Hand-over after the visit to the leisure-site integrator

They fit out parks and shopping malls and want an animatronic triceratops dinosaur, 5 m class, standing on an imitation rock. It should look alive, and start moving and roaring when a visitor comes near. They expect to take 40 a year, each for a different site.

**Space and handling**
- Plot 6 m x 2 m, including all movement. Nothing higher than 2.8 m at any moment.
- No more than 500 kg. It is set down from an overhead hook.

**Movement**
- Beak rises at least 0.4 m and swings at least 0.5 m from side to side. The head tilts at least 20 degrees each way.
- The mouth opens at least 0.2 m at the beak, the eyes blink, and the tail tip sweeps at least 0.8 m.
- A full head raise takes no more than 4 s.
- If power fails, the head must not drop.

**Visitors**
- They will lean on it: 500 N sideways on the flank, 300 N down or sideways on the snout, 300 N down on the tail, 100 N down on the frill's edge, and an 800 N foot on the rock.
- Children will reach into the mouth. Bite no more than 25 N at the beak.

**Site**
- Indoors or out, in rain and sun. It must stand a 20 m/s side gust loose, and 30 m/s once fixed to the M12 ground anchors that the site provides.
- The integrator supplies the control cabinet: 24 V DC, 50 A, and 75 A for 5 s. The figure may draw 800 W in running. The cable arrives on the ground at the rear.
- Their technicians want to reach drives and electrics without cutting the skin.

Processes and suppliers are open.

---

**What the brief turns into**

The hard cases are a heavy head far ahead of its support, visitors pulling on it, and a tall body on a narrow base. I work with these estimates, to be confirmed by weighing: head 54 kg, neck 43 kg, whole figure 380 to 441 kg. Stability is worked at the lower mass.

**Getting half a metre of head movement**

1. *Neck lift sits at the shoulders, head turn under the frill.* With the lift under the frill too, the beak is 1.15 m from the axis and 20 degrees raises it only 0.39 m, a miss. From the shoulders the lever is 1.47 m and the rise 0.50 m. Turn is ±15 degrees and roll ±24 degrees.

2. *Each motor turns one way and swings its joint through a crank and rod.* The alternative is a gear motor directly on the joint. A 200 W motor at 1,800 rpm through 200:1, at 0.4 efficiency, gives 1.06 x 200 x 0.4 = 85 N m, too little for the lift. It would also need reversing and end stops. A 50 mm crank on a 280 mm lever multiplies that by 5.6 to 475 N m, and the geometry itself ends the travel. An inductive switch under each large crank reports the parked position; the eye motor has its own contact.

3. *Two springs carry much of the head: about 90% of its moment at the bottom, half at the top.* Head and neck weigh on the lift axis with an estimated 339 N m at the bottom and 286 N m at the top. Springs of 6 mm wire, 50 mm across, with 49 coils give 3.16 N/mm. Stretched 180 mm on a 265 mm mast they return 2 x 569 x 0.265 = 302 N m. At the top they return about 141 N m. The motor is left with 37 to 145 N m; without springs it would work at 70% of its rating.

4. *The other drives:*

| Joint | Need | Drive at mid-swing |
|---|---|---|
| Turn | about 17 N m with the neck raised and the head's centre taken as far out as the jaw hinge (54 x 9.81 x 0.37 x sin 20 x sin 15), plus skin drag | 190 N m |
| Roll | 22 N m for each 100 mm that the head's centre stands above the axis | 78 N m |
| Tail | upright axis, so skin drag only | 120 N m |
| Jaw | 10 N m weight, estimated | 22 N m, limited |

The roll motor hangs under the roll axis, where it balances part of the horns and frill. Worm gears should hold every pose without brakes.

**Steel where visitors pull**

5. *A welded S235 skeleton carries the loads; the skin carries none.* Box tube makes the frame, and rod or tube hoops give the shape.
   - Roll axle, 30 mm class, S355: 300 N at the beak tip, 1.07 m out, plus the head's weight, taken at the jaw hinge 0.29 m out, gives 476 N m, or 181 MPa at its root.
   - Lift shaft, 35 mm: about 3.2 kN between bearings 400 mm apart gives 63 MPa.
   - Tail spine, 40 x 40 x 3: 300 x 1,723 / 5,100 = 101 MPa at the root with the load at the tip, before the tail's own weight.
   - Tip tubes: the spine ends 0.36 m short of the tail's tip, and the skull's beam 0.19 m short of the beak's; foam alone may bend there. A tube welded on top of each carries on: 25 x 2.3 in the tail, 300 x 358 / 854 = 126 MPa, and 20 x 1.5 in the beak, 300 x 186 / 375 = 149 MPa.
   - Frill rib, tube 20 x 1.5: 100 N at the frill's edge, 0.70 m from an upper rib's root, gives 187 MPa.
   - Upper rail, 40 x 40 x 2: 500 N between uprights 530 mm apart gives 18 MPa.
   - Rock: 9 mm plywood on five cross bearers. A foot in mid-span of one gives 800 x 770 / 4 / 1,308 = 118 MPa.

**Standing up to wind on a narrow rock**

6. *Five outriggers hide under the rock.* I take 5 m² of side area, a force factor of 1.2 and a centre 1.3 m up. A 20 m/s gust then tips with 1,900 N m. The chassis alone, 0.41 m from middle to edge, resists with 380 x 9.81 x 0.41 = 1,530 N m and would fall. With the rock's left rim at 0.58 m the nearest outrigger foot would reach 0.585 m, which gives 2,180 N m: a factor of 1.15 where 1.5 is customary. So the rim stands at 0.68 m or more on both sides, and every foot reaches 0.767 m: 380 x 9.81 x 0.767 = 2,860 N m, a factor of 1.5. Only the feet's 10 mm plates show, up to 0.1 m beyond the foam. Three feet take M12 anchors; at 30 m/s the most loaded one, alone on the left, pulls about 1.5 kN, as the figure then leans on the outriggers' ends, 0.61 m out.

**A skin that moves without tearing**

7. *Stiff sleeves slide in each other under thin gaiters.* One continuous foam skin would have to stretch about 170 mm under the neck at full lift, and a 50 mm wall would fight the motor. Here the foam sleeves slide, and coated stretch knit, 1 mm thick, takes up the movement at chest, throat and tail.

8. *Foam skins are moulded in halves.* Carving each figure by hand is the alternative, but at 40 a year every half must fit its frame and its partner. Moulding asks for seams on the middle plane, draft inside, and scales raised in the direction in which the mould opens.

**How each family is made**

- Frame members: sawn tube and bar. Hoops, stringers and frill ribs: bent rod and tube. No tooling of their own.
- Plates, levers and brackets: laser-cut S235, welded or bolted. Large cranks: C45, keyed.
- Shafts, pins and sleeves: turned.
- Skins, rock, horns, nails and scutes: moulded foam with a rubber or paint coat. The brow horns have tube cores.
- Eyes and lids: printed in a heat-resistant resin.
- Bought: six gear motors, housed ball bearings (UCP206, UCF205, UCF204), oil-filled bushes, M12 rod ends, switches, sockets, speaker, infrared sensor and plants.

**Leads from the ground to the snout**

The cable plugs in at the rear of the rock. Leads climb the left hind leg to a fused relay board above a belly flap. Five go on to the head, with slack under the lift shaft and a free 480 mm loop for turn and roll.

**Order of assembly**

1. Weld the chassis; fit sockets, speaker, deck board and rock.
2. Weld the torso frame; fit the relay board and hang the four leg posts.
3. Build jaw, head, swivel and neck as one group, and bolt its pillow blocks to the torso.
4. Fit lift rod, springs and tail; turn every crank once round by its motor.
5. Lay the figure's own leads, glue on the skins and wrap the gaiters.
6. Lower the figure onto the chassis by two M16 lifting eyes, 530 mm apart on the back. Flange holes of 20 mm for M12 bolts give 4 mm each way for welding error.
7. Bring the two leads from the rear socket up the left hind leg to the relay board. Close the outer leg skins; add horns, spikes, nails and plants.

For service, one zipped flap opens under the belly and one under the throat.

**Check against the brief**

- Plot 6 x 2 m: met. 5.23 m long; frill and horns sweep roughly 0.8 m to each side.
- Height 2.8 m: met. The horn tips reach about 2.5 m with the head raised and rolled.
- Mass 500 kg: to be weighed; the upper estimate is 441 kg.
- Overhead hook: provided for by the two lifting posts, which are to be proof-loaded with more than the full mass. There are no fork pockets.
- Movement: met. Beak 0.50 m up and 0.60 m across, roll 24 degrees, mouth 0.24 m, tail tip 0.94 m; both lids blink.
- Head raise in 4 s: met. Half a crank turn at 9 rpm takes 3.3 s.
- No drop without power: self-locking is to be tested with the full head.
- Visitor loads: **missed at the rock's rim**, the rest to be tested. The members above stay below yield; the skull's beam and webs, the flank's 8 mm hoops, the plywood between its bearers and where it overhangs the end ones, and the welds are to be load-tested. Outside the deck board the rock's rim is foam alone, and a foot may crush it. The board and its bearers must reach out under the rim; how far the foam can be cored out for them, and what carries a foot on the lower slabs, is to be worked out. The last 0.05 m of the beak and 0.1 m of the tail are still foam alone, and may bend: a thinner rod must run on from each tip tube. Someone hanging on a raised, moving head asks about 550 N m of the lift, above its 480 rating but below its 900 peak; a sideways pull on the snout asks about 350 N m of the turn drive, before skin drag, above its 190 rating but below its 380 peak, and up to 110 N m of the roll drive, rated 78 with a peak of 155. How long these motors and their fuses bear that is to be worked out.
- Bite 25 N: **missed near both ends of the jaw's travel.** The 4 N m limiter gives about 18 N at mid-swing, but the force climbs as the crank nears either dead point, and most matters near shut. The jaw's rod needs a preloaded spring link that can stretch 50 mm, twice the crank's 25 mm throw, and keeps the beak under 25 N all the way, at any crank angle. Its preload and stiffness are to be worked out from the weighed jaw, and its room between the rod ends is to be checked.
- Wind: to be tested. Loose, the sum above gives 24 m/s at 380 kg and about 26 m/s at 441 kg, and at 20 m/s the customary factor of 1.5 against tipping, still to be worked out with head and tail turned to one side. At 20 m/s the weight still stands within the outriggers' ends. Only just before tipping does it come onto the tips of two feet, with 1,864 x 157 / 1,167 = 251 MPa in each plate, above yield: the plates must be thicker to hold the full factor. Anchored at 30 m/s, the plate of the lone left anchor bends with 1,480 x 135 / 1,167 = 171 MPa.
- 800 W: too close to call on paper, to be measured; if it is more, fewer motors must run at once. 31 A for the motors at full load and 1.7 A for the speaker make about 785 W. All motors at their peak take about 60 A, which the cabinet gives for 5 s. The lift's start takes 52 A, which with the other motors and the speaker running makes 74 A of the 75 A. So the controller in the integrator's cabinet must start the lift first, and the other large motors 0.3 s apart.
- Rain and sun: to be tested. The mouth and the hollow behind the frill stay open. The chest's floor falls forward, away from the belly's drain, so the chest has a drain of its own close behind its lip; up to 15 mm of water may still stand in the gaiter's fold ahead of it, which needs a drain eyelet. The sleeves of neck and throat have no drains yet, and need them too. Ordinary printed resin may soften in strong sun, so eyes and lids take a grade that keeps its shape to 100 degrees.
- Service without cutting: **partly missed.** The flaps reach the relay board and the throat drives. The turn motor lies deep in the neck and the eye motor above the mouth, so a glued seam must be opened for them. Both need zipped flaps of their own, under laps that shed rain: one in the right flank beside the spine, as the neck's sleeve ends ahead of the turn motor, and one behind an eye. Whether motors and tools pass the steel there is to be tried. The lift and tail cranks are about 560 and 350 mm from the belly flap; whether an arm can work there is to be tried.
- Start on approach: the infrared sensor and the speaker are there; to be tested with the integrator's cabinet.
- 40 a year: the processes suit it; not costed.

The model below doesn't yet have the jaw's spring link, the support under the rock's rim, the thicker feet, the rods in the tips, the further drains and the two further flaps, and isn't to be released without them.

design.py (build123d, millimetres) builds the pieces and their assembly, and ends with product, the parts list, where each made piece names the folder of its shop programs. Its other words: bodies: what moves as one, the first standing still; joins: how the copies of a body hold; joints: a tree, each at 0 in the pose drawn; loops: pins that close a linkage; springs: their two ends; cables: drawn only; order: each copy with the way it comes from, and how far; show: about six seconds of the product at work; beside: lies by the product; slings: cloth or cord fast to two bodies; yearly: how many are made in a year; spec: the ratings, loads, sizes and flows of such a product; drives: what moves each axis. Part 1 of 5:

FILE: design.py
"""Animatronic triceratops on a rock: welded steel skeleton, six crank drives, foam skin. The beak points to -x, its left side to -y."""

import math
import random
from bisect import bisect
from functools import cache
from itertools import accumulate, pairwise
from typing import NamedTuple

from build123d import *
from build123d.topology import SkipClean


X, Y, Z = Vector(1, 0, 0), Vector(0, 1, 0), Vector(0, 0, 1)
LEFT, RIGHT = -1, 1
SIDES = (LEFT, RIGHT)
ON_END = (Align.CENTER, Align.CENTER, Align.MIN)

# ---------------------------------------------------------------- axes
LIFT_X = -1050  # neck lift, across the shoulders
TURN_X = -1370  # head turn, upright under the frill
TAIL_X = 900  # tail sway, upright behind the thighs
ROLL_Z = 1200  # head roll, lengthwise through the middle of the throat
JAW = Vector(-1740, 0, 1200)  # jaw hinge, under the cheek spikes
EYE = Vector(-1795, 165, 1494)  # middle of the right eyeball
EYE_R = 48
SOCKET_R, SOCKET_STEP = 54, 20  # the eye's socket in the skin, and the step behind it that clears the lid's ears

# ---------------------------------------------------------------- skin
# Trunk rows: x and z of the top, x and z of the bottom, half width, wall, bow toward the tail. Widths and walls
TORSO = [
    (-1170, 1638, -904, 760, 373, 10, 0),
    (-1060, 1676, -810, 750, 400, 32, 0),
    (-930, 1716, -730, 746, 420, 48, 0),
    (-700, 1803, -620, 745, 448, 50, 0),
    (-480, 1862, -480, 745, 478, 50, 0),
    (-240, 1896, -240, 747, 505, 50, 0),
    (0, 1913, 0, 760, 500, 50, 0),
    (230, 1925, 230, 785, 470, 50, 0),
    (480, 1921, 480, 820, 422, 50, 0),
    (650, 1882, 650, 855, 378, 48, 0),
    (790, 1818, 790, 888, 338, 32, 0),
    (900, 1757, 900, 908, 308, 10, 0),
]
NECK = [
    (-1385, 1543, -1345, 860, 336, 10, 0),
    (-1330, 1552, -1265, 842, 346, 24, 0),
    (-1260, 1575, -1130, 803, 348, 35, 0),
    (-1205, 1600, -1010, 780, 351, 35, 0),
    (-1165, 1612, -909, 776, 353, 35, 0),
    (-1110, 1622, -815, 812, 345, 30, 0),
    (-1060, 1622, -741, 872, 332, 25, 0),
]
# The neck's lip is round, and the throat in it is a ball about the crossing of the turn and roll axes
THROAT = [
    (-1610, 1600, -1740, 895, 277, 10, 72),
    (-1570, 1570, -1640, 884, 284, 26, 50),
    (-1490, 1508, -1490, 888, 288, 35, 0),
    (-1430, 1512, -1430, 886, 306, 32, 0),
    (-1370, 1518, -1370, 882, 312, 30, 0),
    (-1310, 1512, -1310, 888, 306, 28, 0),
    (-1250, 1494, -1250, 906, 288, 25, 0),
]
TAIL = [
    (790, 1735, 790, 945, 268, 25, 0),
    (900, 1738, 900, 926, 288, 38, 0),
    (1083, 1645, 1083, 920, 258, 40, 0),
    (1323, 1505, 1323, 920, 215, 40, 0),
    (1618, 1356, 1618, 908, 168, 38, 0),
    (1919, 1237, 1919, 896, 128, 35, 0),
    (2228, 1132, 2228, 898, 90, 30, 0),
    (2492, 1067, 2492, 918, 58, 25, 0),
    (2640, 1028, 2640, 952, 32, 18, 0),
    (2695, 1008, 2695, 976, 15, 10, 0),
    (2708, 997, 2708, 987, 5, 3, 0),
]
BELLY_SEAM = 157  # degrees round from the spine, where the flanks meet the belly panels
FLAP_ROWS = (5.1, 6.9)  # the service flap lies between these rows of the torso
THROAT_SEAM, THROAT_FLAP_ROW = 140, 1.7  # a second flap under the throat opens on the head's drives
DRAIN_X, DRAIN_D = (-875, -550), 12  # close behind the chest's lip, and at the belly's lowest point
# Gaiters of stretch knit close the three sliding joints against rain, grit and fingers: the trunk and row of the lip, the sleeve, the length along it
GAITERS = {"Chest gaiter": (TORSO, 0, NECK, 190), "Throat gaiter": (NECK, 0, THROAT, 120), "Tail gaiter": (TORSO, len(TORSO) - 1, TAIL, 115)}
GAITER_WALL, GAITER_LAP, GAITER_SIDES = 1, 15, 64  # with its silicone coat it stretches to twice its length at full swing

# Head rows: wall, then points (x, half width, z) from the middle line over brow, eye line and cheek to the lip; the last rows are the frill
SKULL = [
    (7, (-2472, 0, 1194), (-2470, 6, 1193), (-2465, 11, 1192), (-2459, 14, 1192), (-2453, 15, 1193), (-2447, 15, 1194)),
    (10, (-2497, 0, 1232), (-2493, 12, 1231), (-2482, 22, 1228), (-2470, 28, 1225), (-2456, 31, 1222), (-2442, 32, 1220)),
    (18, (-2523, 0, 1320), (-2514, 22, 1315), (-2490, 42, 1300), (-2465, 52, 1282), (-2440, 56, 1264), (-2418, 56, 1248)),
    (24, (-2517, 0, 1439), (-2505, 28, 1428), (-2475, 55, 1392), (-2445, 68, 1350), (-2415, 76, 1305), (-2388, 74, 1264)),
    (30, (-2455, 0, 1522), (-2448, 38, 1508), (-2425, 70, 1462), (-2400, 84, 1400), (-2375, 92, 1335), (-2355, 86, 1272)),
    (38, (-2370, 0, 1558), (-2366, 52, 1548), (-2355, 98, 1500), (-2338, 108, 1425), (-2322, 108, 1345), (-2305, 100, 1270)),
    (38, (-2250, 0, 1580), (-2250, 60, 1570), (-2248, 112, 1515), (-2245, 126, 1430), (-2242, 128, 1340), (-2238, 118, 1250)),
    (35, (-2150, 0, 1594), (-2150, 66, 1582), (-2150, 120, 1530), (-2150, 134, 1430), (-2150, 154, 1315), (-2150, 144, 1202)),
    (35, (-2060, 0, 1588), (-2060, 72, 1578), (-2060, 132, 1532), (-2060, 148, 1440), (-2060, 176, 1335), (-2070, 170, 1230)),
    (35, (-1950, 0, 1604), (-1950, 90, 1600), (-1950, 166, 1556), (-1950, 178, 1475), (-1950, 204, 1385), (-1960, 204, 1300)),
    (35, (-1830, 0, 1628), (-1830, 110, 1626), (-1830, 200, 1582), (-1830, 210, 1485), (-1830, 240, 1390), (-1845, 242, 1292)),
    (35, (-1730, 0, 1650), (-1730, 115, 1644), (-1730, 218, 1602), (-1730, 234, 1490), (-1730, 280, 1365), (-1745, 290, 1228)),
    (35, (-1630, 0, 1680), (-1630, 115, 1662), (-1630, 225, 1618), (-1630, 264, 1500), (-1635, 302, 1385), (-1655, 308, 1240)),
    (38, (-1535, 0, 1727), (-1525, 120, 1692), (-1520, 245, 1646), (-1525, 315, 1525), (-1550, 342, 1405), (-1595, 322, 1292)),
    (42, (-1440, 0, 1828), (-1410, 135, 1765), (-1395, 285, 1704), (-1410, 385, 1560), (-1470, 402, 1412), (-1562, 342, 1298)),
    (45, (-1300, 0, 2020), (-1250, 160, 1915), (-1240, 335, 1808), (-1295, 455, 1605), (-1405, 455, 1415), (-1538, 360, 1297)),
    (45, (-1150, 0, 2170), (-1095, 195, 2050), (-1110, 382, 1880), (-1210, 510, 1635), (-1355, 495, 1413), (-1516, 378, 1296)),
    (45, (-1000, 0, 2244), (-955, 225, 2110), (-1012, 420, 1905), (-1145, 550, 1650), (-1318, 522, 1410), (-1495, 395, 1296)),
]
# Jaw rows: wall, then points from the middle of the chin up to the lip
MANDIBLE = [
    (7, (-2431, 0, 1197), (-2431, 6, 1199), (-2430, 11, 1204), (-2429, 14, 1210), (-2428, 15, 1217)),
    (14, (-2400, 0, 1170), (-2398, 16, 1174), (-2396, 32, 1188), (-2394, 42, 1204), (-2392, 45, 1220)),
    (25, (-2330, 0, 1118), (-2328, 34, 1125), (-2325, 66, 1152), (-2322, 82, 1190), (-2320, 84, 1228)),
    (30, (-2240, 0, 1074), (-2240, 50, 1083), (-2240, 96, 1122), (-2240, 114, 1180), (-2240, 112, 1240)),
    (30, (-2150, 0, 1038), (-2150, 62, 1048), (-2150, 118, 1088), (-2150, 140, 1142), (-2150, 138, 1198)),
    (30, (-2060, 0, 1002), (-2060, 74, 1014), (-2060, 140, 1066), (-2060, 168, 1145), (-2068, 162, 1227)),
    (30, (-1950, 0, 963), (-1950, 88, 978), (-1950, 168, 1050), (-1950, 202, 1170), (-1958, 194, 1297)),
    (30, (-1840, 0, 930), (-1840, 100, 948), (-1830, 192, 1030), (-1830, 236, 1160), (-1845, 230, 1288)),
    (30, (-1750, 0, 912), (-1740, 105, 933), (-1715, 201, 1022), (-1705, 252, 1130), (-1745, 240, 1262)),
    (20, (-1712, 0, 919), (-1688, 101, 942), (-1625, 197, 1042), (-1588, 242, 1150), (-1590, 242, 1305)),
]
# Leg rows: z, x of the front and the back, distance of the leg's middle plane from the body's, outer and inner thickness
LEG_WALL = 42
SHOULDER = [(1130, -1005, -505, 285, 165, 150), (1280, -1050, -555, 270, 135, 150), (1430, -1085, -595, 240, 92, 150), (1550, -1075, -650, 160, 42, 150), (1630, -1020, -740, 80, 4, 150)]
THIGH = [(1210, 155, 840, 275, 205, 150), (1400, 125, 840, 260, 185, 150), (1590, 110, 765, 200, 135, 150), (1740, 140, 670, 130, 62, 150), (1840, 230, 560, 60, 4, 150)]
LEGS = {
    "left fore": (LEFT, [(300, -870, -520, 390, 165, 150), (400, -850, -535, 390, 145, 135), (510, -828, -508, 388, 140, 130), (665, -802, -432, 378, 158, 145), (800, -795, -395, 355, 180, 155), (870, -865, -400, 335, 200, 155), (970, -945, -432, 310, 210, 155), *SHOULDER]),
    "right fore": (RIGHT, [(470, -1110, -775, 390, 160, 150), (540, -1085, -760, 390, 148, 140), (620, -1040, -712, 385, 145, 135), (745, -970, -625, 365, 160, 145), (860, -935, -520, 338, 190, 155), (980, -950, -475, 310, 205, 155), *SHOULDER]),
    "left hind": (LEFT, [(320, 680, 1092, 390, 160, 150), (400, 690, 1082, 390, 150, 142), (475, 722, 1066, 390, 132, 128), (565, 690, 1050, 388, 135, 130), (650, 535, 1005, 380, 155, 140), (790, 362, 925, 355, 185, 160), (900, 250, 858, 330, 215, 165), (1020, 195, 775, 305, 235, 165), *THIGH]),
    "right hind": (RIGHT, [(370, 295, 690, 390, 160, 150), (460, 310, 672, 390, 148, 140), (560, 362, 664, 390, 132, 128), (655, 345, 684, 380, 142, 135), (745, 228, 662, 362, 170, 150), (880, 120, 660, 335, 210, 165), (1030, 110, 740, 305, 235, 165), *THIGH]),
}
TOES = {"fore": (-48, -10, 28), "hind": (-52, -10, 34, 82)}  # degrees from straight ahead toward the outside
TOE_REACH, TOE_HEIGHT = 46, 125

# Folds, ridges and hollows, as they run on the side: half width, height (negative: cut in), then points (x, z); one point gives a round swelling
TORSO_FOLDS = [
    (260, 22, (-180, 1200)),
    (34, 22, (-520, 1110), (-400, 1040), (-240, 1050), (-80, 1140), (10, 1290)),
    (22, -14, (-500, 1050), (-390, 985), (-220, 1000), (-50, 1090), (50, 1230)),
    (30, 18, (-480, 1000), (-370, 940), (-200, 950), (-20, 1030), (90, 1170)),
    (22, -12, (-440, 935), (-330, 895), (-160, 905), (30, 975), (130, 1090)),
    (30, 12, (-400, 880), (-200, 858), (50, 890), (250, 930)),
    (24, -11, (-560, 1560), (-510, 1400), (-470, 1240), (-420, 1130)),
    (24, -9, (-440, 1560), (-420, 1420), (-390, 1280)),
    (28, 16, (130, 1770), (40, 1660), (10, 1520), (30, 1350)),
    (20, -12, (60, 1760), (-30, 1660), (-50, 1500), (-20, 1340)),
    (26, 12, (-1060, 1600), (-930, 1650), (-800, 1630)),
    (22, -9, (-940, 1570), (-850, 1620), (-790, 1700)),
]
NECK_FOLDS = [
    (26, 13, (-1305, 1420), (-1245, 1220), (-1195, 1120)),
    (18, -12, (-1330, 1260), (-1280, 1140), (-1190, 1050)),
    (24, 13, (-1350, 1090), (-1260, 1028), (-1180, 988)),
    (18, -12, (-1340, 1030), (-1250, 975), (-1175, 940)),
    (26, 10, (-1320, 940), (-1250, 905), (-1180, 880)),
]
THROAT_FOLDS = [
    (24, 12, (-1590, 1260), (-1530, 1190)),
    (16, -13, (-1620, 1110), (-1525, 1118)),
    (24, 11, (-1650, 1050), (-1530, 1060)),
    (18, -11, (-1680, 985), (-1535, 975)),
]
TAIL_FOLDS = [
    (26, 15, (930, 1040), (1300, 1030), (1700, 985), (2100, 962), (2420, 970)),
    (22, -8, (950, 990), (1300, 980), (1700, 945), (2000, 925)),
    (20, -10, (930, 1120), (990, 1230), (1090, 1310)),
    (20, -9, (980, 1090), (1080, 1190), (1190, 1250)),
    (20, -8, (1100, 1080), (1200, 1160), (1290, 1230)),
    (20, -6, (1260, 1080), (1340, 1150), (1400, 1240)),
]
SKULL_FOLDS = [
    (52, 16, (-2310, 1468)),  # nostril rim
    (20, -30, (-2345, 1472), (-2312, 1472), (-2278, 1462)),  # nostril
    (11, -9, (-2400, 1535), (-2420, 1450), (-2405, 1370), (-2320, 1325), (-2240, 1275)),  # edge of the beak
    (13, -7, (-2435, 1490), (-2475, 1420), (-2485, 1330)),
    (16, 7, (-2470, 1290), (-2410, 1325), (-2330, 1300), (-2260, 1268)),
    (24, 15, (-2230, 1545), (-2080, 1535), (-1940, 1560), (-1820, 1582), (-1700, 1570)),  # brow
    (14, -12, (-2170, 1520), (-2050, 1505), (-1960, 1490), (-1935, 1420)),
    (70, -12, (-1815, 1490)),  # eye socket
    (16, 8, (-1880, 1470), (-1810, 1432), (-1730, 1460)),
    (30, 12, (-2210, 1260), (-2130, 1245), (-2010, 1310), (-1900, 1340), (-1790, 1310)),  # upper lip
    (75, 24, (-1752, 1330)),  # cheek
    (13, -13, (-1690, 1430), (-1630, 1385), (-1612, 1310)),
    (40, 34, (-1700, 1590), (-1510, 1645), (-1376, 1705), (-1246, 1795), (-1113, 1890), (-1000, 1965)),  # side ridge of the frill
    (34, -12, (-1730, 1500), (-1550, 1520), (-1390, 1575), (-1220, 1700)),
    (70, -20, (-1480, 1735), (-1300, 1890), (-1150, 2010), (-1030, 2090)),
]
JAW_FOLDS = [
    (11, -8, (-2235, 1235), (-2270, 1175), (-2325, 1125)),  # edge of the lower beak
    (14, -8, (-2210, 1200), (-2150, 1165), (-2060, 1185), (-1980, 1240)),
    (34, 13, (-2250, 1135), (-2100, 1110), (-1970, 1120), (-1800, 1075), (-1690, 1090)),
    (18, -10, (-2180, 1075), (-1970, 1065), (-1820, 1015), (-1700, 1020)),
    (95, 12, (-1800, 1150)),
]
ARM_FOLDS = [(130, 22, (-790, 1050)), (20, -16, (-810, 810), (-700, 850), (-570, 930), (-490, 1050)), (26, -12, (-930, 1400), (-890, 1220), (-800, 1130)), (18, -8, (-640, 1380), (-590, 1230), (-530, 1120))]
HAM_FOLDS = [(190, 20, (430, 1330)), (30, 18, (215, 1000), (330, 1085), (470, 1150), (560, 1240)), (20, -15, (235, 950), (350, 1030), (480, 1080), (600, 1090)), (24, -14, (520, 1560), (600, 1380), (690, 1200), (720, 1060)), (22, -10, (620, 1600), (730, 1440), (780, 1260))]
LEG_FOLDS = {
    "left fore": [*ARM_FOLDS, (30, 12, (-760, 760), (-600, 800), (-470, 920)), (16, -7, (-830, 470), (-690, 440), (-540, 460)), (30, -9, (-520, 800), (-570, 640), (-620, 500))],
    "right fore": ARM_FOLDS,
    "left hind": [*HAM_FOLDS, (36, 16, (330, 920), (520, 760), (720, 620)), (28, -15, (600, 960), (740, 790), (880, 620)), (16, -8, (730, 490), (880, 480), (1040, 520))],
    "right hind": HAM_FOLDS,
}

# The net of each trunk has a step along and a step round it; head and legs have a count of rows and of columns, and the beak's rows stay bare
TRUNKS = {"torso": (TORSO, TORSO_FOLDS, (20, 23)), "belly": (TORSO, [], (36, 42)), "neck": (NECK, NECK_FOLDS, (14, 24)), "throat": (THROAT, THROAT_FOLDS, (17, 22)), "tail": (TAIL, TAIL_FOLDS, (18, 31))}
HEAD_NETS, LEG_NETS = {"skull": (128, 41, 5), "jaw": (64, 21, 2.5)}, {True: (76, 33), False: (42, 21)}
SCALE_RISE = 0.14  # of the net's step

# Horn rows: middle (x, z) from the root, radius along the body, radius across it
BROW_HORN = [(0, 0, 94, 80), (-8, 45, 84, 74), (-36, 145, 71, 65), (-100, 285, 63, 55), (-190, 410, 52, 42), (-264, 520, 32, 27), (-297, 600, 15, 14), (-306, 636, 4, 4)]
BROW_HORN_AT, BROW_SLOPE, BROW_SPLAY = Vector(-1732, 136, 1616), 13, 10
NOSE_HORN = [(0, 0, 124, 58), (-14, 38, 102, 53), (-38, 80, 66, 42), (-55, 130, 42, 31), (-60, 172, 27, 21), (-58, 198, 7, 6)]
NOSE_HORN_AT, NOSE_SLOPE = Vector(-2285, 0, 1556), 11
BROW_STEM, NOSE_HORN_STEM = (0, 25, 520, 25), (-25, 8, 135, 16)  # x at the root, lean, length in the horn, diameter
STEM_WAY = (25, 65, 75)  # the way through the skin: diameter, length over and under the root
FLUTES = 4
# Spikes: how much flatter than round they are, then z and half thickness from the root
CHEEK_SPIKE = (12, (0, 50), (25, 44), (50, 33), (75, 18), (95, 2))
FRILL_SPIKE = (22, (0, 23), (22, 20), (45, 13), (66, 6.5), (80, 1.5))
TOOTH, TOOTH_ROWS, TOOTH_INSET = (4, (0, 7), (14, 6), (22, 4), (26, 1)), (3.8, 4.45, 4.95, 5.35, 5.7), 14  # the teeth hang in the upper lip, behind the beak
# The spikes of one side, by row and point of the head: down the frill's rim, closest together near the top, and one on its lower edge; they point away from the middle
FRILL_SPIKES, FRILL_MIDDLE = [*((17, v) for v in (0.2, 0.6, 1.05, 1.45, 1.85, 2.3, 2.8, 3.3, 3.8, 4.3, 4.85)), (14.2, 5)], Vector(-1450, 0, 1620)
WIRE_D, WIRE_IN_SPIKE, WIRE_IN_FRILL = 4, 35, 35  # each frill spike stands on a glued wire
CHEEK_AT, CHEEK_WAY = (-1718, 1296), Vector(0.04, -0.98, -0.17)
# Domes: half length, half width, height
SCUTE, SMALL_SCUTE, WART, SMALL_WART, NAIL, TONGUE = (44, 19, 16), (27, 15, 15), (27, 21, 15), (18, 15, 12), (56, 44, 36), (205, 70, 52)
SINK, SPIKE_SINK, NAIL_SINK = 4, 10, 15  # glued-on details are pressed this far into the foam

# Rock: its foot (x, y) all round, the height of its brow there, and how far the brow lies in
ROCK = [
    (-1390, 350, 250, 150), (-1385, 50, 270, 210), (-1350, -250, 270, 230), (-1285, -490, 265, 230), (-1140, -680, 275, 210), (-800, -680, 285, 100),
    (-330, -690, 275, 150), (180, -680, 285, 160), (640, -690, 290, 145), (1100, -680, 305, 145), (1140, -500, 310, 30), (1170, -150, 310, 60),
    (1170, 220, 310, 70), (1120, 590, 300, 70), (700, 680, 310, 90), (200, 690, 300, 100), (-400, 700, 300, 110), (-900, 720, 300, 70), (-1270, 640, 270, 90),
]
ROCK_FOOT, ROCK_TOP, ROCK_WALL, ROCK_DECK = 25, 300, 55, 40
# Lumps on it: x, y, length and width of the flat top, z of foot and top, slope of the sides. The first three carry feet
BOULDERS = [
    (-945, 390, 470, 380, 25, 470, 0.16), (490, 390, 480, 370, 25, 370, 0.2), (870, -375, 470, 330, 25, 320, 0.06), (1085, -545, 90, 44, 25, 372, 0.07),
    (-230, -250, 300, 220, 250, 345, 0.7), (230, 20, 380, 260, 250, 362, 0.6), (-330, 330, 340, 260, 250, 352, 0.6), (800, 120, 260, 260, 250, 345, 0.7), (-1010, -110, 140, 200, 150, 335, 0.5),
]
# Slabs that stand out of its face, likewise, and the rise of their tops along x
LEDGES = [
    (915, -575, 380, 50, 25, 280, 0.05, 0.18), (450, -615, 420, 50, 25, 190, 0.1, -0.1), (90, -655, 330, 50, 25, 110, 0.14, 0.1), (-90, -565, 430, 60, 25, 225, 0.1, -0.22),
    (-450, -625, 380, 60, 25, 165, 0.14, -0.3), (-790, -650, 250, 60, 25, 215, 0.13, 0.2), (-1060, -640, 220, 80, 25, 130, 0.25, -0.2), (-1290, -330, 90, 300, 25, 140, 0.3, 0.3),
    (-1320, 170, 80, 330, 25, 170, 0.25, 0.3), (-500, 680, 420, 60, 25, 190, 0.12, 0.2), (380, 670, 460, 60, 25, 170, 0.12, -0.2), (1150, 120, 70, 380, 25, 200, 0.14, 0),
]
# Plants: length of the fronds, their number, half width and droop; then where each stands (x, y, z of the rock there, the way it leans, and how far)
FERN, SMALL_FERN, GRASS = (330, 18, 40, 52), (225, 18, 30, 56), (270, 30, 10, 35)
FERN_STALK, FERN_STALK_D, PLANT_HOLE, FROND_THICK = 22, 14, 28, 1.5
FERNS = [(-1155, 0, 253, 200, 25), (240, -40, 362, 280, 0), (-300, 240, 352, 10, 0)]
SMALL_FERNS = [(-925, -545, 217, 250, 45), (-246, -490, 291, 270, 28), (205, -490, 299, 270, 30), (-1205, -350, 178, 185, 35), (40, 400, 300, 0, 0), (700, 110, 345, 0, 0), (-1245, 455, 203, 170, 60)]
GRASSES = [(-850, -50, 300, 0, 0)]
# Scutes and warts, alike on both sides: the skin they sit on, x, z, slope of the long axis
SCUTES = [
    ("torso", -770, 1660, 14), ("torso", -620, 1685, 12), ("torso", -440, 1710, 10), ("torso", -280, 1745, 8), ("torso", -20, 1745, 20), ("torso", 90, 1810, 10), ("torso", 250, 1865, 0),
    ("torso", -660, 1620, 8), ("torso", -510, 1630, 8), ("torso", -340, 1650, 8), ("torso", -170, 1680, 14), ("torso", -535, 1500, -4), ("torso", -380, 1520, 6), ("torso", -220, 1560, 16),
    ("fore", -790, 1500, -22), ("fore", -750, 1270, -50), ("hind", 540, 1660, -45), ("hind", 450, 1570, -48), ("hind", 620, 1550, -50), ("hind", 230, 1540, -35),
    ("tail", 1058, 1567, -34), ("tail", 1170, 1495, -33), ("tail", 1330, 1415, -30), ("tail", 1480, 1340, -28), ("tail", 1620, 1278, -25), ("tail", 1760, 1222, -22),
]
SMALL_SCUTES = [("tail", 1880, 1172, -20), ("tail", 2000, 1132, -18), ("tail", 2120, 1100, -16), ("tail", 2250, 1072, -14), ("tail", 2360, 1050, -12), ("tail", 2470, 1030, -12), ("hind", 500, 1290, -75), ("hind", 470, 1400, -65)]
WARTS = [
    ("torso", -230, 1230, 0), ("torso", -340, 1280, 0), ("torso", -370, 1195, 0), ("torso", -150, 1330, 0), ("fore", -790, 1130, -60), ("fore", -870, 1080, -60), ("fore", -740, 1030, -60),
    ("fore", -940, 1190, -55), ("fore", -960, 1310, -60), ("hind", 400, 1240, -80), ("hind", 270, 1370, -70), ("hind", 560, 1190, -80),
]
SMALL_WARTS = [("torso", -440, 1310, 0), ("torso", -395, 1240, 0), ("torso", -235, 1105, 0), ("torso", -275, 1085, 0), ("hind", 420, 1090, -80), ("hind", 510, 1125, -80)]

# ---------------------------------------------------------------- skeleton
# Stock sections: kind, width, height, wall
CHASSIS_TUBE, LEG_TUBE, FRAME_TUBE, STRUT_TUBE, SKULL_TUBE, BEAM_TUBE = ("box", 40, 80, 2), ("box", 60, 60, 2.5), ("box", 40, 40, 3), ("box", 40, 40, 2), ("box", 25, 25, 2), ("box", 25, 40, 2)
SPOKE, EYE_BAR, POST_TUBE, LIFTING_BAR = ("round", 10, 10, 0), ("round", 12, 12, 0), ("tube", 16, 16, 1.5), ("round", 25, 25, 0)
STEM, STEM_TUBE, SPIGOT = ("round", NOSE_HORN_STEM[3], NOSE_HORN_STEM[3], 0), ("tube", BROW_STEM[3], BROW_STEM[3], 2.3), ("round", 20, 20, 0)
SPIGOT_LONG, SPIGOT_LEAD, STEM_FROM = 66, 2, 14  # a brow horn's drawn tube (EN 10305-1, bore within 0.15) slides over its spigot with 0.4 of room for epoxy, and stops on the weld
HOOP_D, TORSO_HOOP_D, RIM_D, STRINGER_D, SPOKE_OVER = 6, 8, 8, 10, 4
SLEEVE_HOOP_D, RIB_D, SKIRT_W, THIN_WALL = 16, 20, 20, 1.5  # tubes: the hoops of neck and throat, the frill's ribs, the square rail under the rock's rim
RIB_PLUG = (0.04, 12, 5)  # in each rib's open tip: its press, its length in the tube, its domed head
FUSED = 0.03
TRACK, CHASSIS_X, CHASSIS_TOP = 390, (-1040, 1020), CHASSIS_TUBE[2]
BEARER_X, SPEAKER_X, SOCKET_X, SOCKET_Y, SOCKET_Z, SOCKET_D = (-800, -460, -130, 300, 750), 85, (-25, 35), -270, 112, (40, 12)
DECK_BOARD, DECK_BOARD_T, WELL_ROOM = (-990, 965, -380, 440), 9, 10  # plywood under the rock's top, where people step: from and to in x and y
# Leg posts: x at the foot, x at the hip, top of the notch in the flank
POSTS = {"left fore": (-680, -600, 1015), "right fore": (-920, -600, 1015), "left hind": (880, 380, 1105), "right hind": (510, 380, 1085)}
# Outriggers: x, side, and whether its foot has a hole for an M12 ground anchor, which the site supplies. All feet reach out under the rock's rim, against tipping
OUTRIGGER_LONG, MIDDLE_X = 200, -50
OUTRIGGERS = [(-850, LEFT, False), (-800, RIGHT, True), (680, RIGHT, True), (MIDDLE_X, LEFT, True), (POSTS["left hind"][0], LEFT, False)]
FOOT_T, FOOT_W, FOOT_LAP, FOOT_REACH, ANCHOR_REACH, ANCHOR_HOLE, SKIRT_INSET = 10, 70, 45, 157, 135, 14, 36
OUTRIGGER_TUBE = ("box", 40, CHASSIS_TOP - FOOT_T, 2)  # as deep as the rail allows, so that it bears on the rail's corners and not on its thin side
# Two posts over the frame, ahead of and behind the centre of mass, take DIN 580 M16 lifting eyes; on show they are plugged: x, length
LIFTING_POSTS, LIFTING_THREAD = {"front": (-400, 292), "rear": (130, 338)}, (16, 32, 14, 40)  # the thread and its depth, the drill and its depth
LIFTING_Y = (LIFTING_BAR[1] + STRINGER_D) / 2 - FUSED  # both are welded to the spine's stringer, which takes the inward pull of a two-leg sling
FLANGE, FLANGE_BOLTS, FLANGE_T, TAPPED_T, KNEE_Z, KNEE_T, POST_VENT, PAD_T = 140, 100, 8, 12, 620, 8, 48, 20
FLANGE_HOLE, FLANGE_WASHER = 20, (35, 13, 5)  # 4 mm of play each way at hip and foot takes up the welding; the thick washers are DIN 6340 M12
RAIL_Y, RAIL_Z, DECK_Z, FRAME_X = 200, 1160, 1560, (-1140, 680)  # middles of the torso frame's lower and upper rails
BAYS, HALF = (-400, 130, 660), FRAME_TUBE[1] / 2
RAIL_TOP, RAIL_UNDER = RAIL_Z + HALF, RAIL_Z - HALF
POST_FOOT, POST_TOP = CHASSIS_TOP + TAPPED_T + FLANGE_T, RAIL_UNDER - FLANGE_T - TAPPED_T
# Hoops: row of the skin, whether it is open below, the level of its spoke
TORSO_HOOPS = [(2.2, True, None), (3.2, True, RAIL_TOP), (4, False, RAIL_TOP), (5, False, DECK_Z + HALF), (6, True, DECK_Z + HALF), (7, False, DECK_Z + HALF), (8, True, DECK_Z + HALF), (9, False, DECK_Z + HALF)]
STAYED_HOOPS = (1, 4, 5, 6, 7)  # stayed to the lower rails, where a visitor leans
TAIL_HOOP_ROWS, NECK_HOOP_ROW, THROAT_HOOP_ROW = (2, 3, 4, 5, 6), 3, 2
NECK_STAY_Z, THROAT_STAY_Z = 1350, 955
SKULL_ARCH_X, JAW_ARCH_X = (-2190, -2000), (-2110, -1940)
FRILL_ARCH_X, FRILL_ARCH = -1660, ((245, 1350), (188, 1614))  # the skull's rear arch carries the frill: half width and z of its foot and its shoulder
# Ribs: y and z of the root on that arch, the side, and the line of the head that each follows to the rim
FRILL_RIBS = {"lower left": (212, 1502, LEFT, 2.9), "upper left": (125, 1614, LEFT, 1.9), "middle": (0, 1614, LEFT, 0), "upper right": (125, 1614, RIGHT, 1.9), "lower right": (212, 1502, RIGHT, 2.9)}


class Housing(NamedTuple):
    """A housed ball bearing, to its catalogue sizes."""

    bore: int
    length: int
    bolts: int
    foot: int
    boss: int
    height: float
    ring: float
    ring_from: float
    ring_to: float


UCP206 = Housing(30, 165, 121, 17, 82, 42.9, 41, -15.9, 22.2)
UCF205 = Housing(25, 95, 70, 14, 68, 27, 34, 1.7, 35.8)
UCF204 = Housing(20, 86, 64, 12, 60, 25.5, 29.5, 2.3, 33.3)
LIFT = Vector(LIFT_X, 0, RAIL_TOP + PAD_T + UCP206.height)
LIFT_SHAFT_D, SWIVEL_SHAFT_D, JOURNAL_PLAY, CHEEK_T, MAST = 35, 30, 0.01, 6, 265
END_FLOAT, SIDE_PLAY = 1, 0.5  # left for welding: under an upright shaft's upper bearing, and beside a bush or a clip
CHEEK_Y = LEG_TUBE[1] / 2
TURN_PLATE_X = (-70, 65)  # from and to, about the turn motor's shaft
GUSSET, GUSSET_LAP, GUSSET_TOE, GUSSET_T = 80, 25, 10, 4  # beside the lift motor's plate: its legs, its lap on the cross member, its blunt tip
SPRING_Y, SPRING_WIRE, SPRING_D, SPRING_COILS, SPRING_FREE, SPRING_FITTED, SPRING_PIN_D = 62, 6, 50, 49, 380, 560, 12
YOKE_T, LEVER_T, WEB_T = 10, 8, 6
HEAD_YOKE, TAIL_YOKE = (1120, 1400), (RAIL_TOP + YOKE_T, DECK_Z - HALF - YOKE_T)  # the faces that carry the flange units
NECK_POST_X, TAIL_POST_X, TAIL_KEEL_X = TURN_X + 90, TAIL_X - 80, TAIL_X + 65
TURN_LEVER_Z, TAIL_LEVER_Z, TAIL_TOP_Z, TAIL_END = 1340, 1248, 1440, Vector(2350, 0, 1010)
SKULL_HALF = SKULL_TUBE[1] / 2
BEAM_X, BEAM_UNDER = (-2340, -1465), 1348
BEAM_TOP = BEAM_UNDER + BEAM_TUBE[2]
BROW_BAR, JAW_BAR = Vector(FRILL_ARCH_X - SKULL_TUBE[1], 0, 1545), Vector(-1850, 0, 1130)
SPACER_D, LINK_PIN = (18, 12.2), (3.97, 12, 8, 1.5)  # outside, bore; shank (with room for glue), its length, head, its height
LINING_T = 10
SENSOR_AT, SENSOR_POST = Vector(-1215, -770, 0), 170


class Hub(NamedTuple):
    """A welded sleeve, with a flanged bush to ISO 2795 pressed into each end. The bush: pin, seat, length, flange and its thickness; the sleeve: outside, half its length."""

    pin: int
    seat: int
    long: int
    flange: int
    lip: int
    outer: int
    half: int


HUBS = {"Jaw": (JAW_HUB := Hub(12, 18, 20, 24, 3, 25, 77)), "Roll": (ROLL_HUB := Hub(30, 38, 20, 46, 4, 50, 105))}
BUSH_PRESS, PIN_PLAY, AXLE_PLAY = 0.04, 0.06, 0.1
WELD_HALF, SEAT_RELIEF = ROLL_HUB.half - ROLL_HUB.long - 18, 7  # the roll sleeve is welded in its middle only; the plates stand clear over the bushes' seats
LUG_Y = JAW_HUB.half + JAW_HUB.lip + SIDE_PLAY
# The roll axle stands forward from the turn shaft, between two plates; the roll lever is its shoulder, and the whole head slides onto it
AXLE_REACH, AXLE_HALF, AXLE_D = 70, 144, ROLL_HUB.pin - AXLE_PLAY
ROLL_LEVER_X, AXLE_X = TURN_X - AXLE_REACH - LEVER_T, TURN_X - SWIVEL_SHAFT_D / 2 - AXLE_HALF
ROLL = Vector(ROLL_LEVER_X - ROLL_HUB.lip - ROLL_HUB.half, 0, ROLL_Z)
SADDLE_Z = ROLL_Z + math.sqrt(ROLL_HUB.outer**2 / 4 - SKULL_HALF**2)  # where the skull's plates stand on the sleeve


# ---------------------------------------------------------------- drives
class Gearmotor(NamedTuple):
    """A right-angle worm gear motor. Its output stands on z = 0, the motor points along x."""

    watts: int
    ratio: int
    grams: int
    case: int
    deep: int
    worm: int
    stage: int
    motor_d: int
    motor_long: int
    shaft: int
    key: int
    bolt: int
    bolts: int
    sensor: int
    slips: int = 0  # N m at which the torque limiter in its worm wheel slips, if it has one


MOTOR_PLATE_T, CRANK_Z, CRANK_T, SPACER, BALL_W = 8, 16, 20, 8, 16
ROD_PLANE = CRANK_Z + CRANK_T + SPACER + BALL_W / 2
ROD_END_LONG, ROD_END_GRIP, BALL_R = 50, 20, 11.1  # SI12T/K


class Drive(NamedTuple):
    """A crank and rod that swing a lever. way: from the lever to the crank; out: along the motor's shaft; start, parked: the lever's share of its swing from the middle, as drawn and at the park switch."""

    motor: Gearmotor
    pivot: Vector
    lever: Vector
    throw: int
    rod: int
    way: Vector
    out: Vector
    along: Vector
    start: float
    branch: Vector
    parked: float = 0

    @property
    def swing(self):
        return math.asin(self.throw / self.lever.length)

    @property
    def tip(self):
        angle = self.start * self.swing
        return self.pivot + self.lever * math.cos(angle) + self.way * self.lever.length * math.sin(angle)

    @property
    def centre(self):
        return self.pivot + self.lever * math.cos(self.swing) + self.way * self.rod

    @property
    def pin(self):
        gap = self.tip - self.centre
        ahead = (self.throw**2 - self.rod**2 + gap.length**2) / (2 * gap.length)
        aside = self.out.cross(gap).normalized()
        return self.centre + gap.normalized() * ahead + aside * math.copysign(math.sqrt(max(0, self.throw**2 - ahead**2)), aside.dot(self.branch))

    @property
    def face(self):
        return Plane(self.centre - self.out * ROD_PLANE, x_dir=self.along, z_dir=self.out)

    @property
    def crank(self):
        return Plane(self.face.origin, x_dir=self.pin - self.centre, z_dir=self.out)

    @property
    def switch(self):
        """The park switch, in the motor plate under the crank's nose."""
        park = self._replace(start=self.parked).crank
        return park.shift_origin(park.origin + park.x_dir * self.motor.sensor)

    @property
    def sensor(self):
        return self.face.to_local_coords(self.switch.origin)


def heading(angle, first=X, second=Y):
    return first * math.cos(math.radians(angle)) + second * math.sin(math.radians(angle))


SWAY_MOTOR = Gearmotor(100, 150, 4900, 100, 78, 40, 30, 72, 120, 18, 6, 8, 70, 64)  # a helical stage of 3:1 before a worm of 50:1
DRIVES = {
    "Lift": Drive(Gearmotor(200, 200, 8700, 120, 85, 50, 60, 80, 140, 25, 8, 8, 70, 74), LIFT, X * 280, 50, 220, -Z, -Y, X, -1, -X),
    "Turn": Drive(Gearmotor(120, 200, 6000, 100, 78, 40, 60, 76, 120, 18, 6, 8, 70, 64), Vector(TURN_X, 0, TURN_LEVER_Z - SPACER - BALL_W / 2), Y * 152, 40, 450, X, -Z, X, 0, Y),
    "Tail": Drive(SWAY_MOTOR, Vector(TAIL_X, 0, RAIL_TOP + ROD_PLANE), heading(258) * 152, 40, 320, heading(168), Z, Y, 0, -Y),
    "Roll": Drive(SWAY_MOTOR, Vector(ROLL_LEVER_X - SPACER - BALL_W / 2, 0, ROLL_Z), heading(205, Y, Z) * 98, 40, 130, heading(295, Y, Z), X, heading(25, Y, Z), 0, -Y),
    "Jaw": Drive(Gearmotor(60, 75, 2400, 80, 63, 30, 0, 60, 105, 14, 5, 6, 50, 54, slips=4), JAW + Y * (SKULL_HALF + ROD_PLANE), heading(72, X, Z) * 142, 25, 180, heading(-18, X, Z), Y, -X, 1, Z, 1),
}
# Eyelids: one crank between the eyes, a link to each lid; the left lever points up and the right one down, so both shut together
LID_R, LID_T, LID_EAR, LID_OPEN, LID_SPAN, LID_LEVER, LID_SWING = 49.5, 2.5, 55, 32, 75, 30, 60
SPINDLE_D, PEG_D, LINK_T, EYE_CRANK_T, EYE_PLATE_T, EYE_BOLTS = 4, 26, 2, 8, 4, (16, 28)  # a driver reaches the motor's screws between the skull's webs
BLINK_THROW = LID_LEVER * math.sin(math.radians(LID_SWING / 2))
BLINK_AXIS, BLINK_PIN = Vector(EYE.X, 0, EYE.Z), Vector(EYE.X, BLINK_THROW, EYE.Z)
LID_TIP = {side: Vector(EYE.X, side * EYE.Y + BLINK_THROW, EYE.Z - side * LID_LEVER * math.cos(math.radians(LID_SWING / 2))) for side in SIDES}
LINK_X = {LEFT: LID_EAR + 0.3, RIGHT: LID_EAR + LINK_T + 0.6}
EYE_CRANK_X = LINK_X[RIGHT] + LINK_T + 0.3
EYE_PLATE_X = EYE_CRANK_X + EYE_CRANK_T + 6
# Relay board, face down under a tray over the belly flap
BOARD, BOARD_AT, TRAY_T, STANDOFF = (242, 130), Vector(-10, -40, 0), 3, 12
CHANNEL_X = {name: 31 * k - 78 for k, name in enumerate(("Tail", "Lift", "Turn", "Roll", "Jaw", "Eye"))}
BOARD_HOLES = [*((i * (BOARD[0] / 2 - 6), j * (BOARD[1] / 2 - 6)) for i in SIDES for j in SIDES), *((CHANNEL_X[name] - 11, 5) for name in ("Lift", "Roll", "Eye"))]  # corners, and between the fuses
MOTOR_PLUG_Y, PARK_PLUG_Y, FUSE_AT, SUPPLY_PLUG, CONTROL_PLUG = -57, 58, (9, 17), (-106, 13.6), (110, 33.25)


# ================================================================ sculpting
def blend(rows, t):
    """The row at place t of a smooth run through the rows; whole t gives the rows themselves."""
    k = max(0, min(int(t), len(rows) - 2))
    s, out = t - k, []
    for i in range(len(rows[0])):
        b, c = rows[k][i], rows[k + 1][i]
        before, here, after = (b - rows[k - 1][i] if k else c - b), c - b, (rows[k + 2][i] - c if k + 2 < len(rows) else c - b)
        p, q = (2 * u * v / (u + v) if u * v > 0 else 0 for u, v in ((before, here), (here, after)))
        out.append((1 + 2 * s) * (1 - s) ** 2 * b + s * (1 - s) ** 2 * p + s * s * (3 - 2 * s) * c + s * s * (s - 1) * q)
    return out


def flow(points, t):
    """The point at place t of a fair curve through the points."""
    k = max(0, min(int(t), len(points) - 2))
    s, b, c = t - k, points[k], points[k + 1]
    a = points[k - 1] if k else [2 * u - v for u, v in zip(b, c)]
    d = points[k + 2] if k + 2 < len(points) else [2 * v - u for u, v in zip(b, c)]
    return [q + s * (r - p + s * (2 * p - 5 * q + 4 * r - w + s * (3 * (q - r) + w - p))) / 2 for p, q, r, w in zip(a, b, c, d)]


def spread(first, last, count):
    return [first + (last - first) * k / (count - 1) for k in range(count)]


def paced(point, first, last, count):
    """Places between first and last at which the curve point(t) is cut into nearly even steps."""
    fine = spread(first, last, 200)
    run = [0, *accumulate(math.dist(point(a), point(b)) for a, b in pairwise(fine))]
    run = [r + 0.25 * run[-1] * k / 199 for k, r in enumerate(run)]
    spots = [(min(bisect(run, s), 199) - 1, s) for s in spread(0, run[-1], count)]
    return [fine[k] + (fine[k + 1] - fine[k]) * (s - run[k]) / (run[k + 1] - run[k]) for k, s in spots]


def outward(surface, u, v, way=1):
    """The unit normal of surface(u, v)."""
    along, across = Vector(surface(u + 0.002, v)) - Vector(surface(u - 0.002, v)), Vector(surface(u, v + 0.002)) - Vector(surface(u, v - 0.002))
    return across.normalized().cross(along.normalized()).normalized() * way


def relief(folds):
    """The height of the folds over the smooth skin, as a function of x and z."""
    lines = []
    for width, height, *points in folds:
        line = [flow(points, t) for t in spread(0, len(points) - 1, 3 * len(points) - 2)] if len(points) > 1 else points * 2
        lines.append((width, height, line, [(min(c) - 2.6 * width, max(c) + 2.6 * width) for c in zip(*line)]))

    def height_at(x, z):
        total = 0
        for width, height, line, ((x0, x1), (z0, z1)) in lines:
            if x0 < x < x1 and z0 < z < z1:
                near = []
                for k, ((ax, az), (bx, bz)) in enumerate(pairwise(line)):
                    s = max(0, min(1, ((x - ax) * (bx - ax) + (z - az) * (bz - az)) / ((bx - ax) ** 2 + (bz - az) ** 2 or 1)))
                    near.append((math.hypot(x - ax - s * (bx - ax), z - az - s * (bz - az)), (k + s) / (len(line) - 1)))
                away, share = min(near)
                total += height * math.exp(-((away / width) ** 2)) * (1 if len(line) == 2 else 0.3 + 0.7 * math.sin(math.pi * share) ** 0.7)
        return total

    return height_at


def staggered(vs, row):
    """The places across one row of a net; they lie half a step from those of the next row."""
    return [vs[0], *(v + (vs[1] - vs[0]) * (row % 2 - 0.5) / 2 for v in vs[1:-1]), vs[-1]]


def carved(surface, us, vs, folds, way=1, calm=2.5):
    """A net of points on the surface, raised and cut by the folds, which die out at its edges."""
    height_at, net = relief(folds), []
    for i, u in enumerate(us):
        net.append([])
        for j, v in enumerate(staggered(vs, i)):
            point = Vector(surface(u, v))
            fade = min(1, min(i, len(us) - 1 - i, j, len(vs) - 1 - j) / calm)
            height = height_at(point.X, point.Z) * fade * fade * (3 - 2 * fade)
            net[-1].append(point + outward(surface, u, v, way) * height if abs(height) > 0.01 else point)
    return net


def scaly(net, pull=-Y, bare=0):
    """Lifts every third point of a net the way it leaves its mould, which gives six-sided scales; the first rows may stay bare."""
    lifted = [list(row) for row in net]
    for i in range(bare + 1, len(net) - 1):
        for j in range(3 - 2 * (i % 2), len(net[0]) - 1, 3):
            lifted[i][j] += pull * SCALE_RISE * min((net[i + 1][j] - net[i - 1][j]).length, (net[i][j + 1] - net[i][j - 1]).length) / 2
    return lifted


def spline(points):
    return Edge.make_spline(list(points), parameters=list(range(len(points))))


def rims(net):
    """The four borders of a net, as lists of points: first row, last row, first column, last column."""
    return [[Vector(p) for p in line] for line in (net[0], net[-1], [row[0] for row in net], [row[-1] for row in net])]


def closed(faces):
    solid = Solid(Shell(faces))
    return solid if solid.volume > 0 else Solid(solid.wrapped.Reversed())


def facet(*corners):
    return Face(Wire.make_polygon(corners))


def triangles(low, high, k, turn):
    """The two facets between points k - 1 and k of two rows; turn picks the diagonal."""
    a, b, c, d = low[k - 1], low[k], high[k], high[k - 1]
    return [facet(a, b, c), facet(a, c, d)] if turn % 2 else [facet(a, b, d), facet(b, c, d)]


def band(line, room):
    """Facets between two lines of points, each closed by the shorter of the two rungs that could come next."""
    i, k, faces = 0, 0, []
    while i < len(line) - 1 or k < len(room) - 1:
        if k == len(room) - 1 or i < len(line) - 1 and (line[i + 1] - room[k]).length < (line[i] - room[k + 1]).length:
            faces.append(facet(line[i], line[i := i + 1], room[k]))
        else:
            faces.append(facet(line[i], room[k], room[k := k + 1]))
    return faces


def skin(outer, inner):
    """The solid between the outer net and a room, whose net takes every few of its rows and columns."""
    faces = [face for i, (low, high) in enumerate(pairwise(outer)) for k in range(1, len(low)) for face in triangles(low, high, k, i)]
    faces += [face for low, high in pairwise(inner) for k in range(1, len(low)) for face in triangles(low, high, k, k)]
    return closed(faces + [face for line, room in zip(rims(outer), rims(inner)) for face in band(line, room)])


def picks(count, fewer):
    return [round(k) for k in spread(0, count - 1, fewer)]


def thinned(places, fewer, inset=(0, 0)):
    """Every few of the places, with the first and the last moved in."""
    few = [places[k] for k in picks(len(places), fewer)]
    return [few[0] + inset[0], *few[1:-1], few[-1] - inset[1]]


def moulding(blank, *ways, side=LEFT):
    """A skin less the ways through it. All skins are drawn on the left, and mirrored for the right."""
    with BuildPart() as part, SkipClean():
        pierced = blank.cut(*ways) if ways else blank
        add(pierced if side == LEFT else pierced.mirror(Plane.XZ), clean=False)
    return part.part


def trunk(rows, inside=False):
    """The left side of a trunk as a surface: u runs through the rows, v from the spine (0) to the belly (pi)."""
    row_at = cache(lambda u: blend(rows, u))

    def point(u, v):
        x1, z1, x0, z0, half, wall, bow = row_at(u)
        share = math.cos(v) * (0.5 - inside * wall / math.hypot(x1 - x0, z1 - z0))
        return (x0 + x1) / 2 + (x1 - x0) * share + bow * (1 - 4 * share * share), -(half - inside * wall) * math.sin(v), (z0 + z1) / 2 + (z1 - z0) * share

    return point


@cache
def trunk_skin(name, first=0, last=None, arc=(0, 180)):
    """A stretch of a trunk's skin; the ends of its room lie a little in, for draft."""
    rows, folds, step = TRUNKS[name]
    last = len(rows) - 1 if last is None else last
    out, room, (v0, v1) = trunk(rows), trunk(rows, True), map(math.radians, arc)
    length = math.dist(out(first, math.pi / 2), out(last, math.pi / 2))
    us = paced(lambda u: out(u, (v0 + v1) / 2), first, last, max(12, round(length / step[0])))
    girth = max(r[4] + (r[1] - r[3]) / 2 for r in rows) / 2 * (v1 - v0)
    rim = [2 / math.dist(out(u, math.pi / 2), out(u + d, math.pi / 2)) for u, d in ((first, 1), (last, -1))]
    vs = spread(v0, v1, max(9, round(girth / step[1])))
    return skin(scaly(carved(out, us, vs, folds), -Z if arc[1] > 180 else -Y), [[room(u, v) for v in thinned(vs, min(13, len(vs) // 2 + 1))] for u in thinned(us, max(7, round(length / 110)), rim)])


@cache
def torso_row(u):
    return blend(TORSO, u)


def torso_section(x, z):
    """The row of the torso that passes through x at height z."""
    low, high = 0, len(TORSO) - 1
    for _ in range(14):
        x1, z1, x0, z0, *_ = row = torso_row(u := (low + high) / 2)
        low, high = (u, high) if x0 + (x1 - x0) * (z - z0) / (z1 - z0) < x else (low, u)
    return row


def torso_half_width(x, z):
    _, z1, _, z0, half, *_ = torso_section(x, z)
    return half * math.sqrt(max(0, 1 - ((2 * z - z0 - z1) / (z1 - z0)) ** 2))


def head_surface(rows):
    """The left side of the head or jaw as a surface: u runs through the rows, v from the middle line to the lip."""
    flat = [[c for x, y, z in row for c in (x, -y, z)] for row in rows]

    @cache
    def section(u):
        row = flow(flat, u)
        points = [row[k : k + 3] for k in range(0, len(row), 3)]
        return [(points[1][0], -points[1][1], points[1][2]), *points]

    return lambda u, v: flow(section(u), v + 1)


def head_room(rows, way):
    """The rows of the room inside. Along the lip and the two ends it lies straight in from the skin, with draft."""
    out, room = head_surface([r[1:] for r in rows]), []
    for i, (wall, *points) in enumerate(rows):
        room.append([])
        for j, (x, y, z) in enumerate(points):
            lip, end = j == len(points) - 1, i in (0, len(rows) - 1)
            normal = outward(out, i, j, way)
            if j == 0:
                inward = Vector(normal.X, 0, normal.Z).normalized() * -wall if not end else (Vector(points[2][0] - x, 0, points[2][2] - z).normalized() * wall)
            elif lip or end or i > 12 and j == len(points) - 2:
                inward = Vector(0, min(wall * (1 if i < 12 else 1.4), 0.6 * y), 0)
            else:
                inward = normal * -wall
            for toward in [points[j - 1]] * lip + [rows[1 if i == 0 else -2][j + 1]] * end:
                inward += Vector(toward[0] - x, 0, toward[2] - z).normalized() * wall * 0.3
            room[-1].append((x + inward.X, y - inward.Y, z + inward.Z))
    return room


SKULL_OUT, JAW_OUT = head_surface([r[1:] for r in SKULL]), head_surface([r[1:] for r in MANDIBLE])
SKULL_IN, JAW_IN = head_surface(head_room(SKULL, 1)), head_surface(head_room(MANDIBLE, -1))


def leg_surface(name, outer, inside=False):
    """Half a leg, drawn on the left: u runs up through the rows, v from the front (0) to the back (pi). Above the belly the outer half lies on the flank."""
    rows, wall, angles = LEGS[name][1], LEG_WALL * inside, TOES[name.split()[1]]
    row_at = cache(lambda u: blend(rows, u))

    def point(u, v):
        z, front, back, middle, thick, thin = row_at(u)
        toes = sum(math.exp(-(((math.degrees(v) * (1 if outer else -1) - toe) / 16) ** 2)) for toe in angles) * TOE_REACH * math.exp(-(((z - rows[0][0] - 25) / (0.7 * TOE_HEIGHT)) ** 2)) * (not inside)
        x = (front + back) / 2 - ((back - front) / 2 - min(wall, (back - front) / 4) + toes) * math.cos(v)
        if not outer:
            return x, -middle + (thin - wall + toes) * math.sin(v), z
        flank = torso_half_width(x, z) - 2 * SINK - 10 * inside * max(0, 1 - thick / 100)
        ease = max(0, 1 - abs(flank - middle) / 90) ** 2 * 22 * math.sin(v)
        bulge = (max(thick - wall, 0.1 * thick) if inside else thick) + toes
        return x, -max(middle, flank) - ease - bulge * math.sin(v) * (1 - 0.7 * max(0, min(1, (z - 1100) / 500)) * math.cos(v) ** 2), z

    return point


def drafted(net):
    """Trims toes and folds where they would stand out ahead of the seam, or behind it, and catch in the mould."""
    for row in net:
        for j in range(1, len(row) // 2):
            row[j].X, row[-1 - j].X = max(row[j].X, row[j - 1].X + 2), min(row[-1 - j].X, row[-j].X - 2)
    return net


def leg_skin(name, outer):
    """Half a leg; the inner half ends under the shoulder or the thigh."""
    rows, out, room, (along, across) = LEGS[name][1], leg_surface(name, outer), leg_surface(name, outer, True), LEG_NETS[outer]
    us, vs = paced(lambda u: (0, blend(rows, u)[0]), 0, len(rows) - (1 if outer else len(THIGH)), along), spread(0, math.pi, across)
    net = scaly(drafted(carved(out, us, vs, LEG_FOLDS[name] if outer else [])), -Y if outer else Y)
    return skin(net, [[room(u, v) for v in thinned(vs, 9)] for u in thinned(us, along // 3, (0.03, 0.25))])

@cache
def torso_room():
    """The torso, less the depth to which the legs are pressed into it."""
    surface = trunk([(*row[:5], SINK, 0) for row in TORSO], True)
    return facets([[surface(u, v) for v in spread(0, 2 * math.pi, 41)[1:]] for u in spread(0, len(TORSO) - 1, 2 * len(TORSO) - 1)])


def horn_blank(rows):
    """A horn in two halves, standing on z = 0 and bent in the plane y = 0, with shallow flutes along it."""
    ribs = []
    for u in paced(lambda u: blend(rows, u)[:2], 0, len(rows) - 1, round(rows[-1][1] / 22) + 12):
        x, z, long, wide = blend(rows, u)
        swell = [(v, 1 + 0.018 * math.cos(2 * FLUTES * v)) for v in spread(0, math.pi, 4 * FLUTES + 1)]
        ribs.append(spline([(x - long * s * math.cos(v), -wide * s * math.sin(v), z) for v, s in swell]))
    left = Shell.make_loft([Wire([rib]) for rib in ribs], True).faces()
    return closed([*left, *(face.mirror(Plane.XZ) for face in left), *(Face(Wire([rib, rib.mirror(Plane.XZ)])) for rib in (ribs[0], ribs[-1]))])


def make_dome(long, wide, high):
    """A scute, wart, nail or tongue: a low oval boss on z = 0."""
    radius = (wide**2 + high**2) / (2 * high)
    reach = long * radius / wide
    with BuildPart() as part:
        with BuildSketch(Plane.XY.offset(high - radius)):
            add(Face(Wire.make_polygon([(reach * math.cos(a), radius * math.sin(a)) for a in spread(0, math.pi, 12 if high < 30 else 18)])))
        revolve(axis=Axis((0, 0, high - radius), X))
        split(bisect_by=Plane.XY)
    return part.part


def facets(rings):
    """A faceted solid through rings of points; the first and the last ring are flat."""
    return closed([facet(*rings[0]), facet(*rings[-1]), *(face for low, high in pairwise(rings) for k in range(len(low)) for face in triangles(low, high, k, k))])


def boulder(seed, x, y, long, wide, foot, top, slope, rise=0):
    """A faceted lump with a flat top, long x wide at the top."""
    dice, rings = random.Random(seed), []
    corners = [(2 * math.pi * (k + dice.uniform(-0.2, 0.2)) / 9, dice.uniform(1, 1.1)) for k in range(9)]
    for z, wobble in ((foot, 0), ((foot + 2 * top) / 3, 0.2), (top, 0)):
        rings.append([])
        for angle, reach in corners:
            flare = (top - z) * slope * (1 + wobble * dice.uniform(0, 3))
            ahead, aside = round((long / 2 * reach + flare) * math.cos(angle)), round((wide / 2 * reach + flare) * math.sin(angle))
            rings[-1].append((x + ahead, y + aside, z + rise * ahead * (z - foot) / (top - foot)))
    return facets(rings)


# ================================================================ skin pieces
def post_notch(name):
    """The way of a leg post through the flank, drawn on the left; it widens inward, for draft."""
    knee, hip = post_line(name)
    at = [knee + (hip - knee) * ((z - knee.Z) / (hip.Z - knee.Z)) for z in (700, POSTS[name][2])]
    half = LEG_TUBE[1] / 2 * (hip - knee).length / (hip.Z - knee.Z) + 12
    return facets([[(p.X + s * (half + grow), y, p.Z + t * grow) for p, s, t in ((at[0], -1, -1), (at[0], 1, -1), (at[1], 1, 1), (at[1], -1, 1))] for y, grow in ((-520, 0), (-20, 18))])


def lifting_notch(x):
    """The way of a lifting post, open to the spine's seam, drawn on the left."""
    half = LIFTING_BAR[1] / 2
    return facets([[(x + s * (half + grow), y, z) for s, z in ((-1, 1750), (1, 1750), (1, 2000), (-1, 2000))] for y, grow in ((2 - LIFTING_Y - half, -2), (5, 0))])


def make_flank(side):
    lifting = [lifting_notch(x) for x, _ in LIFTING_POSTS.values() if side == RIGHT]
    return moulding(trunk_skin("torso", arc=(0, BELLY_SEAM)), *(post_notch(name) for name in LEGS if LEGS[name][0] == side), *lifting, side=side)


def make_belly(panel, drilled=True):
    """Chest panel with the drains (0), service flap (1) or groin panel (2)."""
    drain = [drum(DRAIN_D, 735, 815, (x, 0)) for x in DRAIN_X if drilled and panel == 0]
    return moulding(trunk_skin("belly", *(0, *FLAP_ROWS, len(TORSO) - 1)[panel : panel + 2], (BELLY_SEAM, 360 - BELLY_SEAM)), *drain)


def make_neck_skin(side):
    return moulding(trunk_skin("neck"), side=side)


def make_throat_skin(side):
    return moulding(trunk_skin("throat", arc=(0, THROAT_SEAM)), side=side)


def make_dewlap(panel):
    """The throat's underside: its service flap (0), or the panel behind that (1)."""
    return moulding(trunk_skin("throat", *(0, THROAT_FLAP_ROW, len(THROAT) - 1)[panel : panel + 2], (THROAT_SEAM, 360 - THROAT_SEAM)))
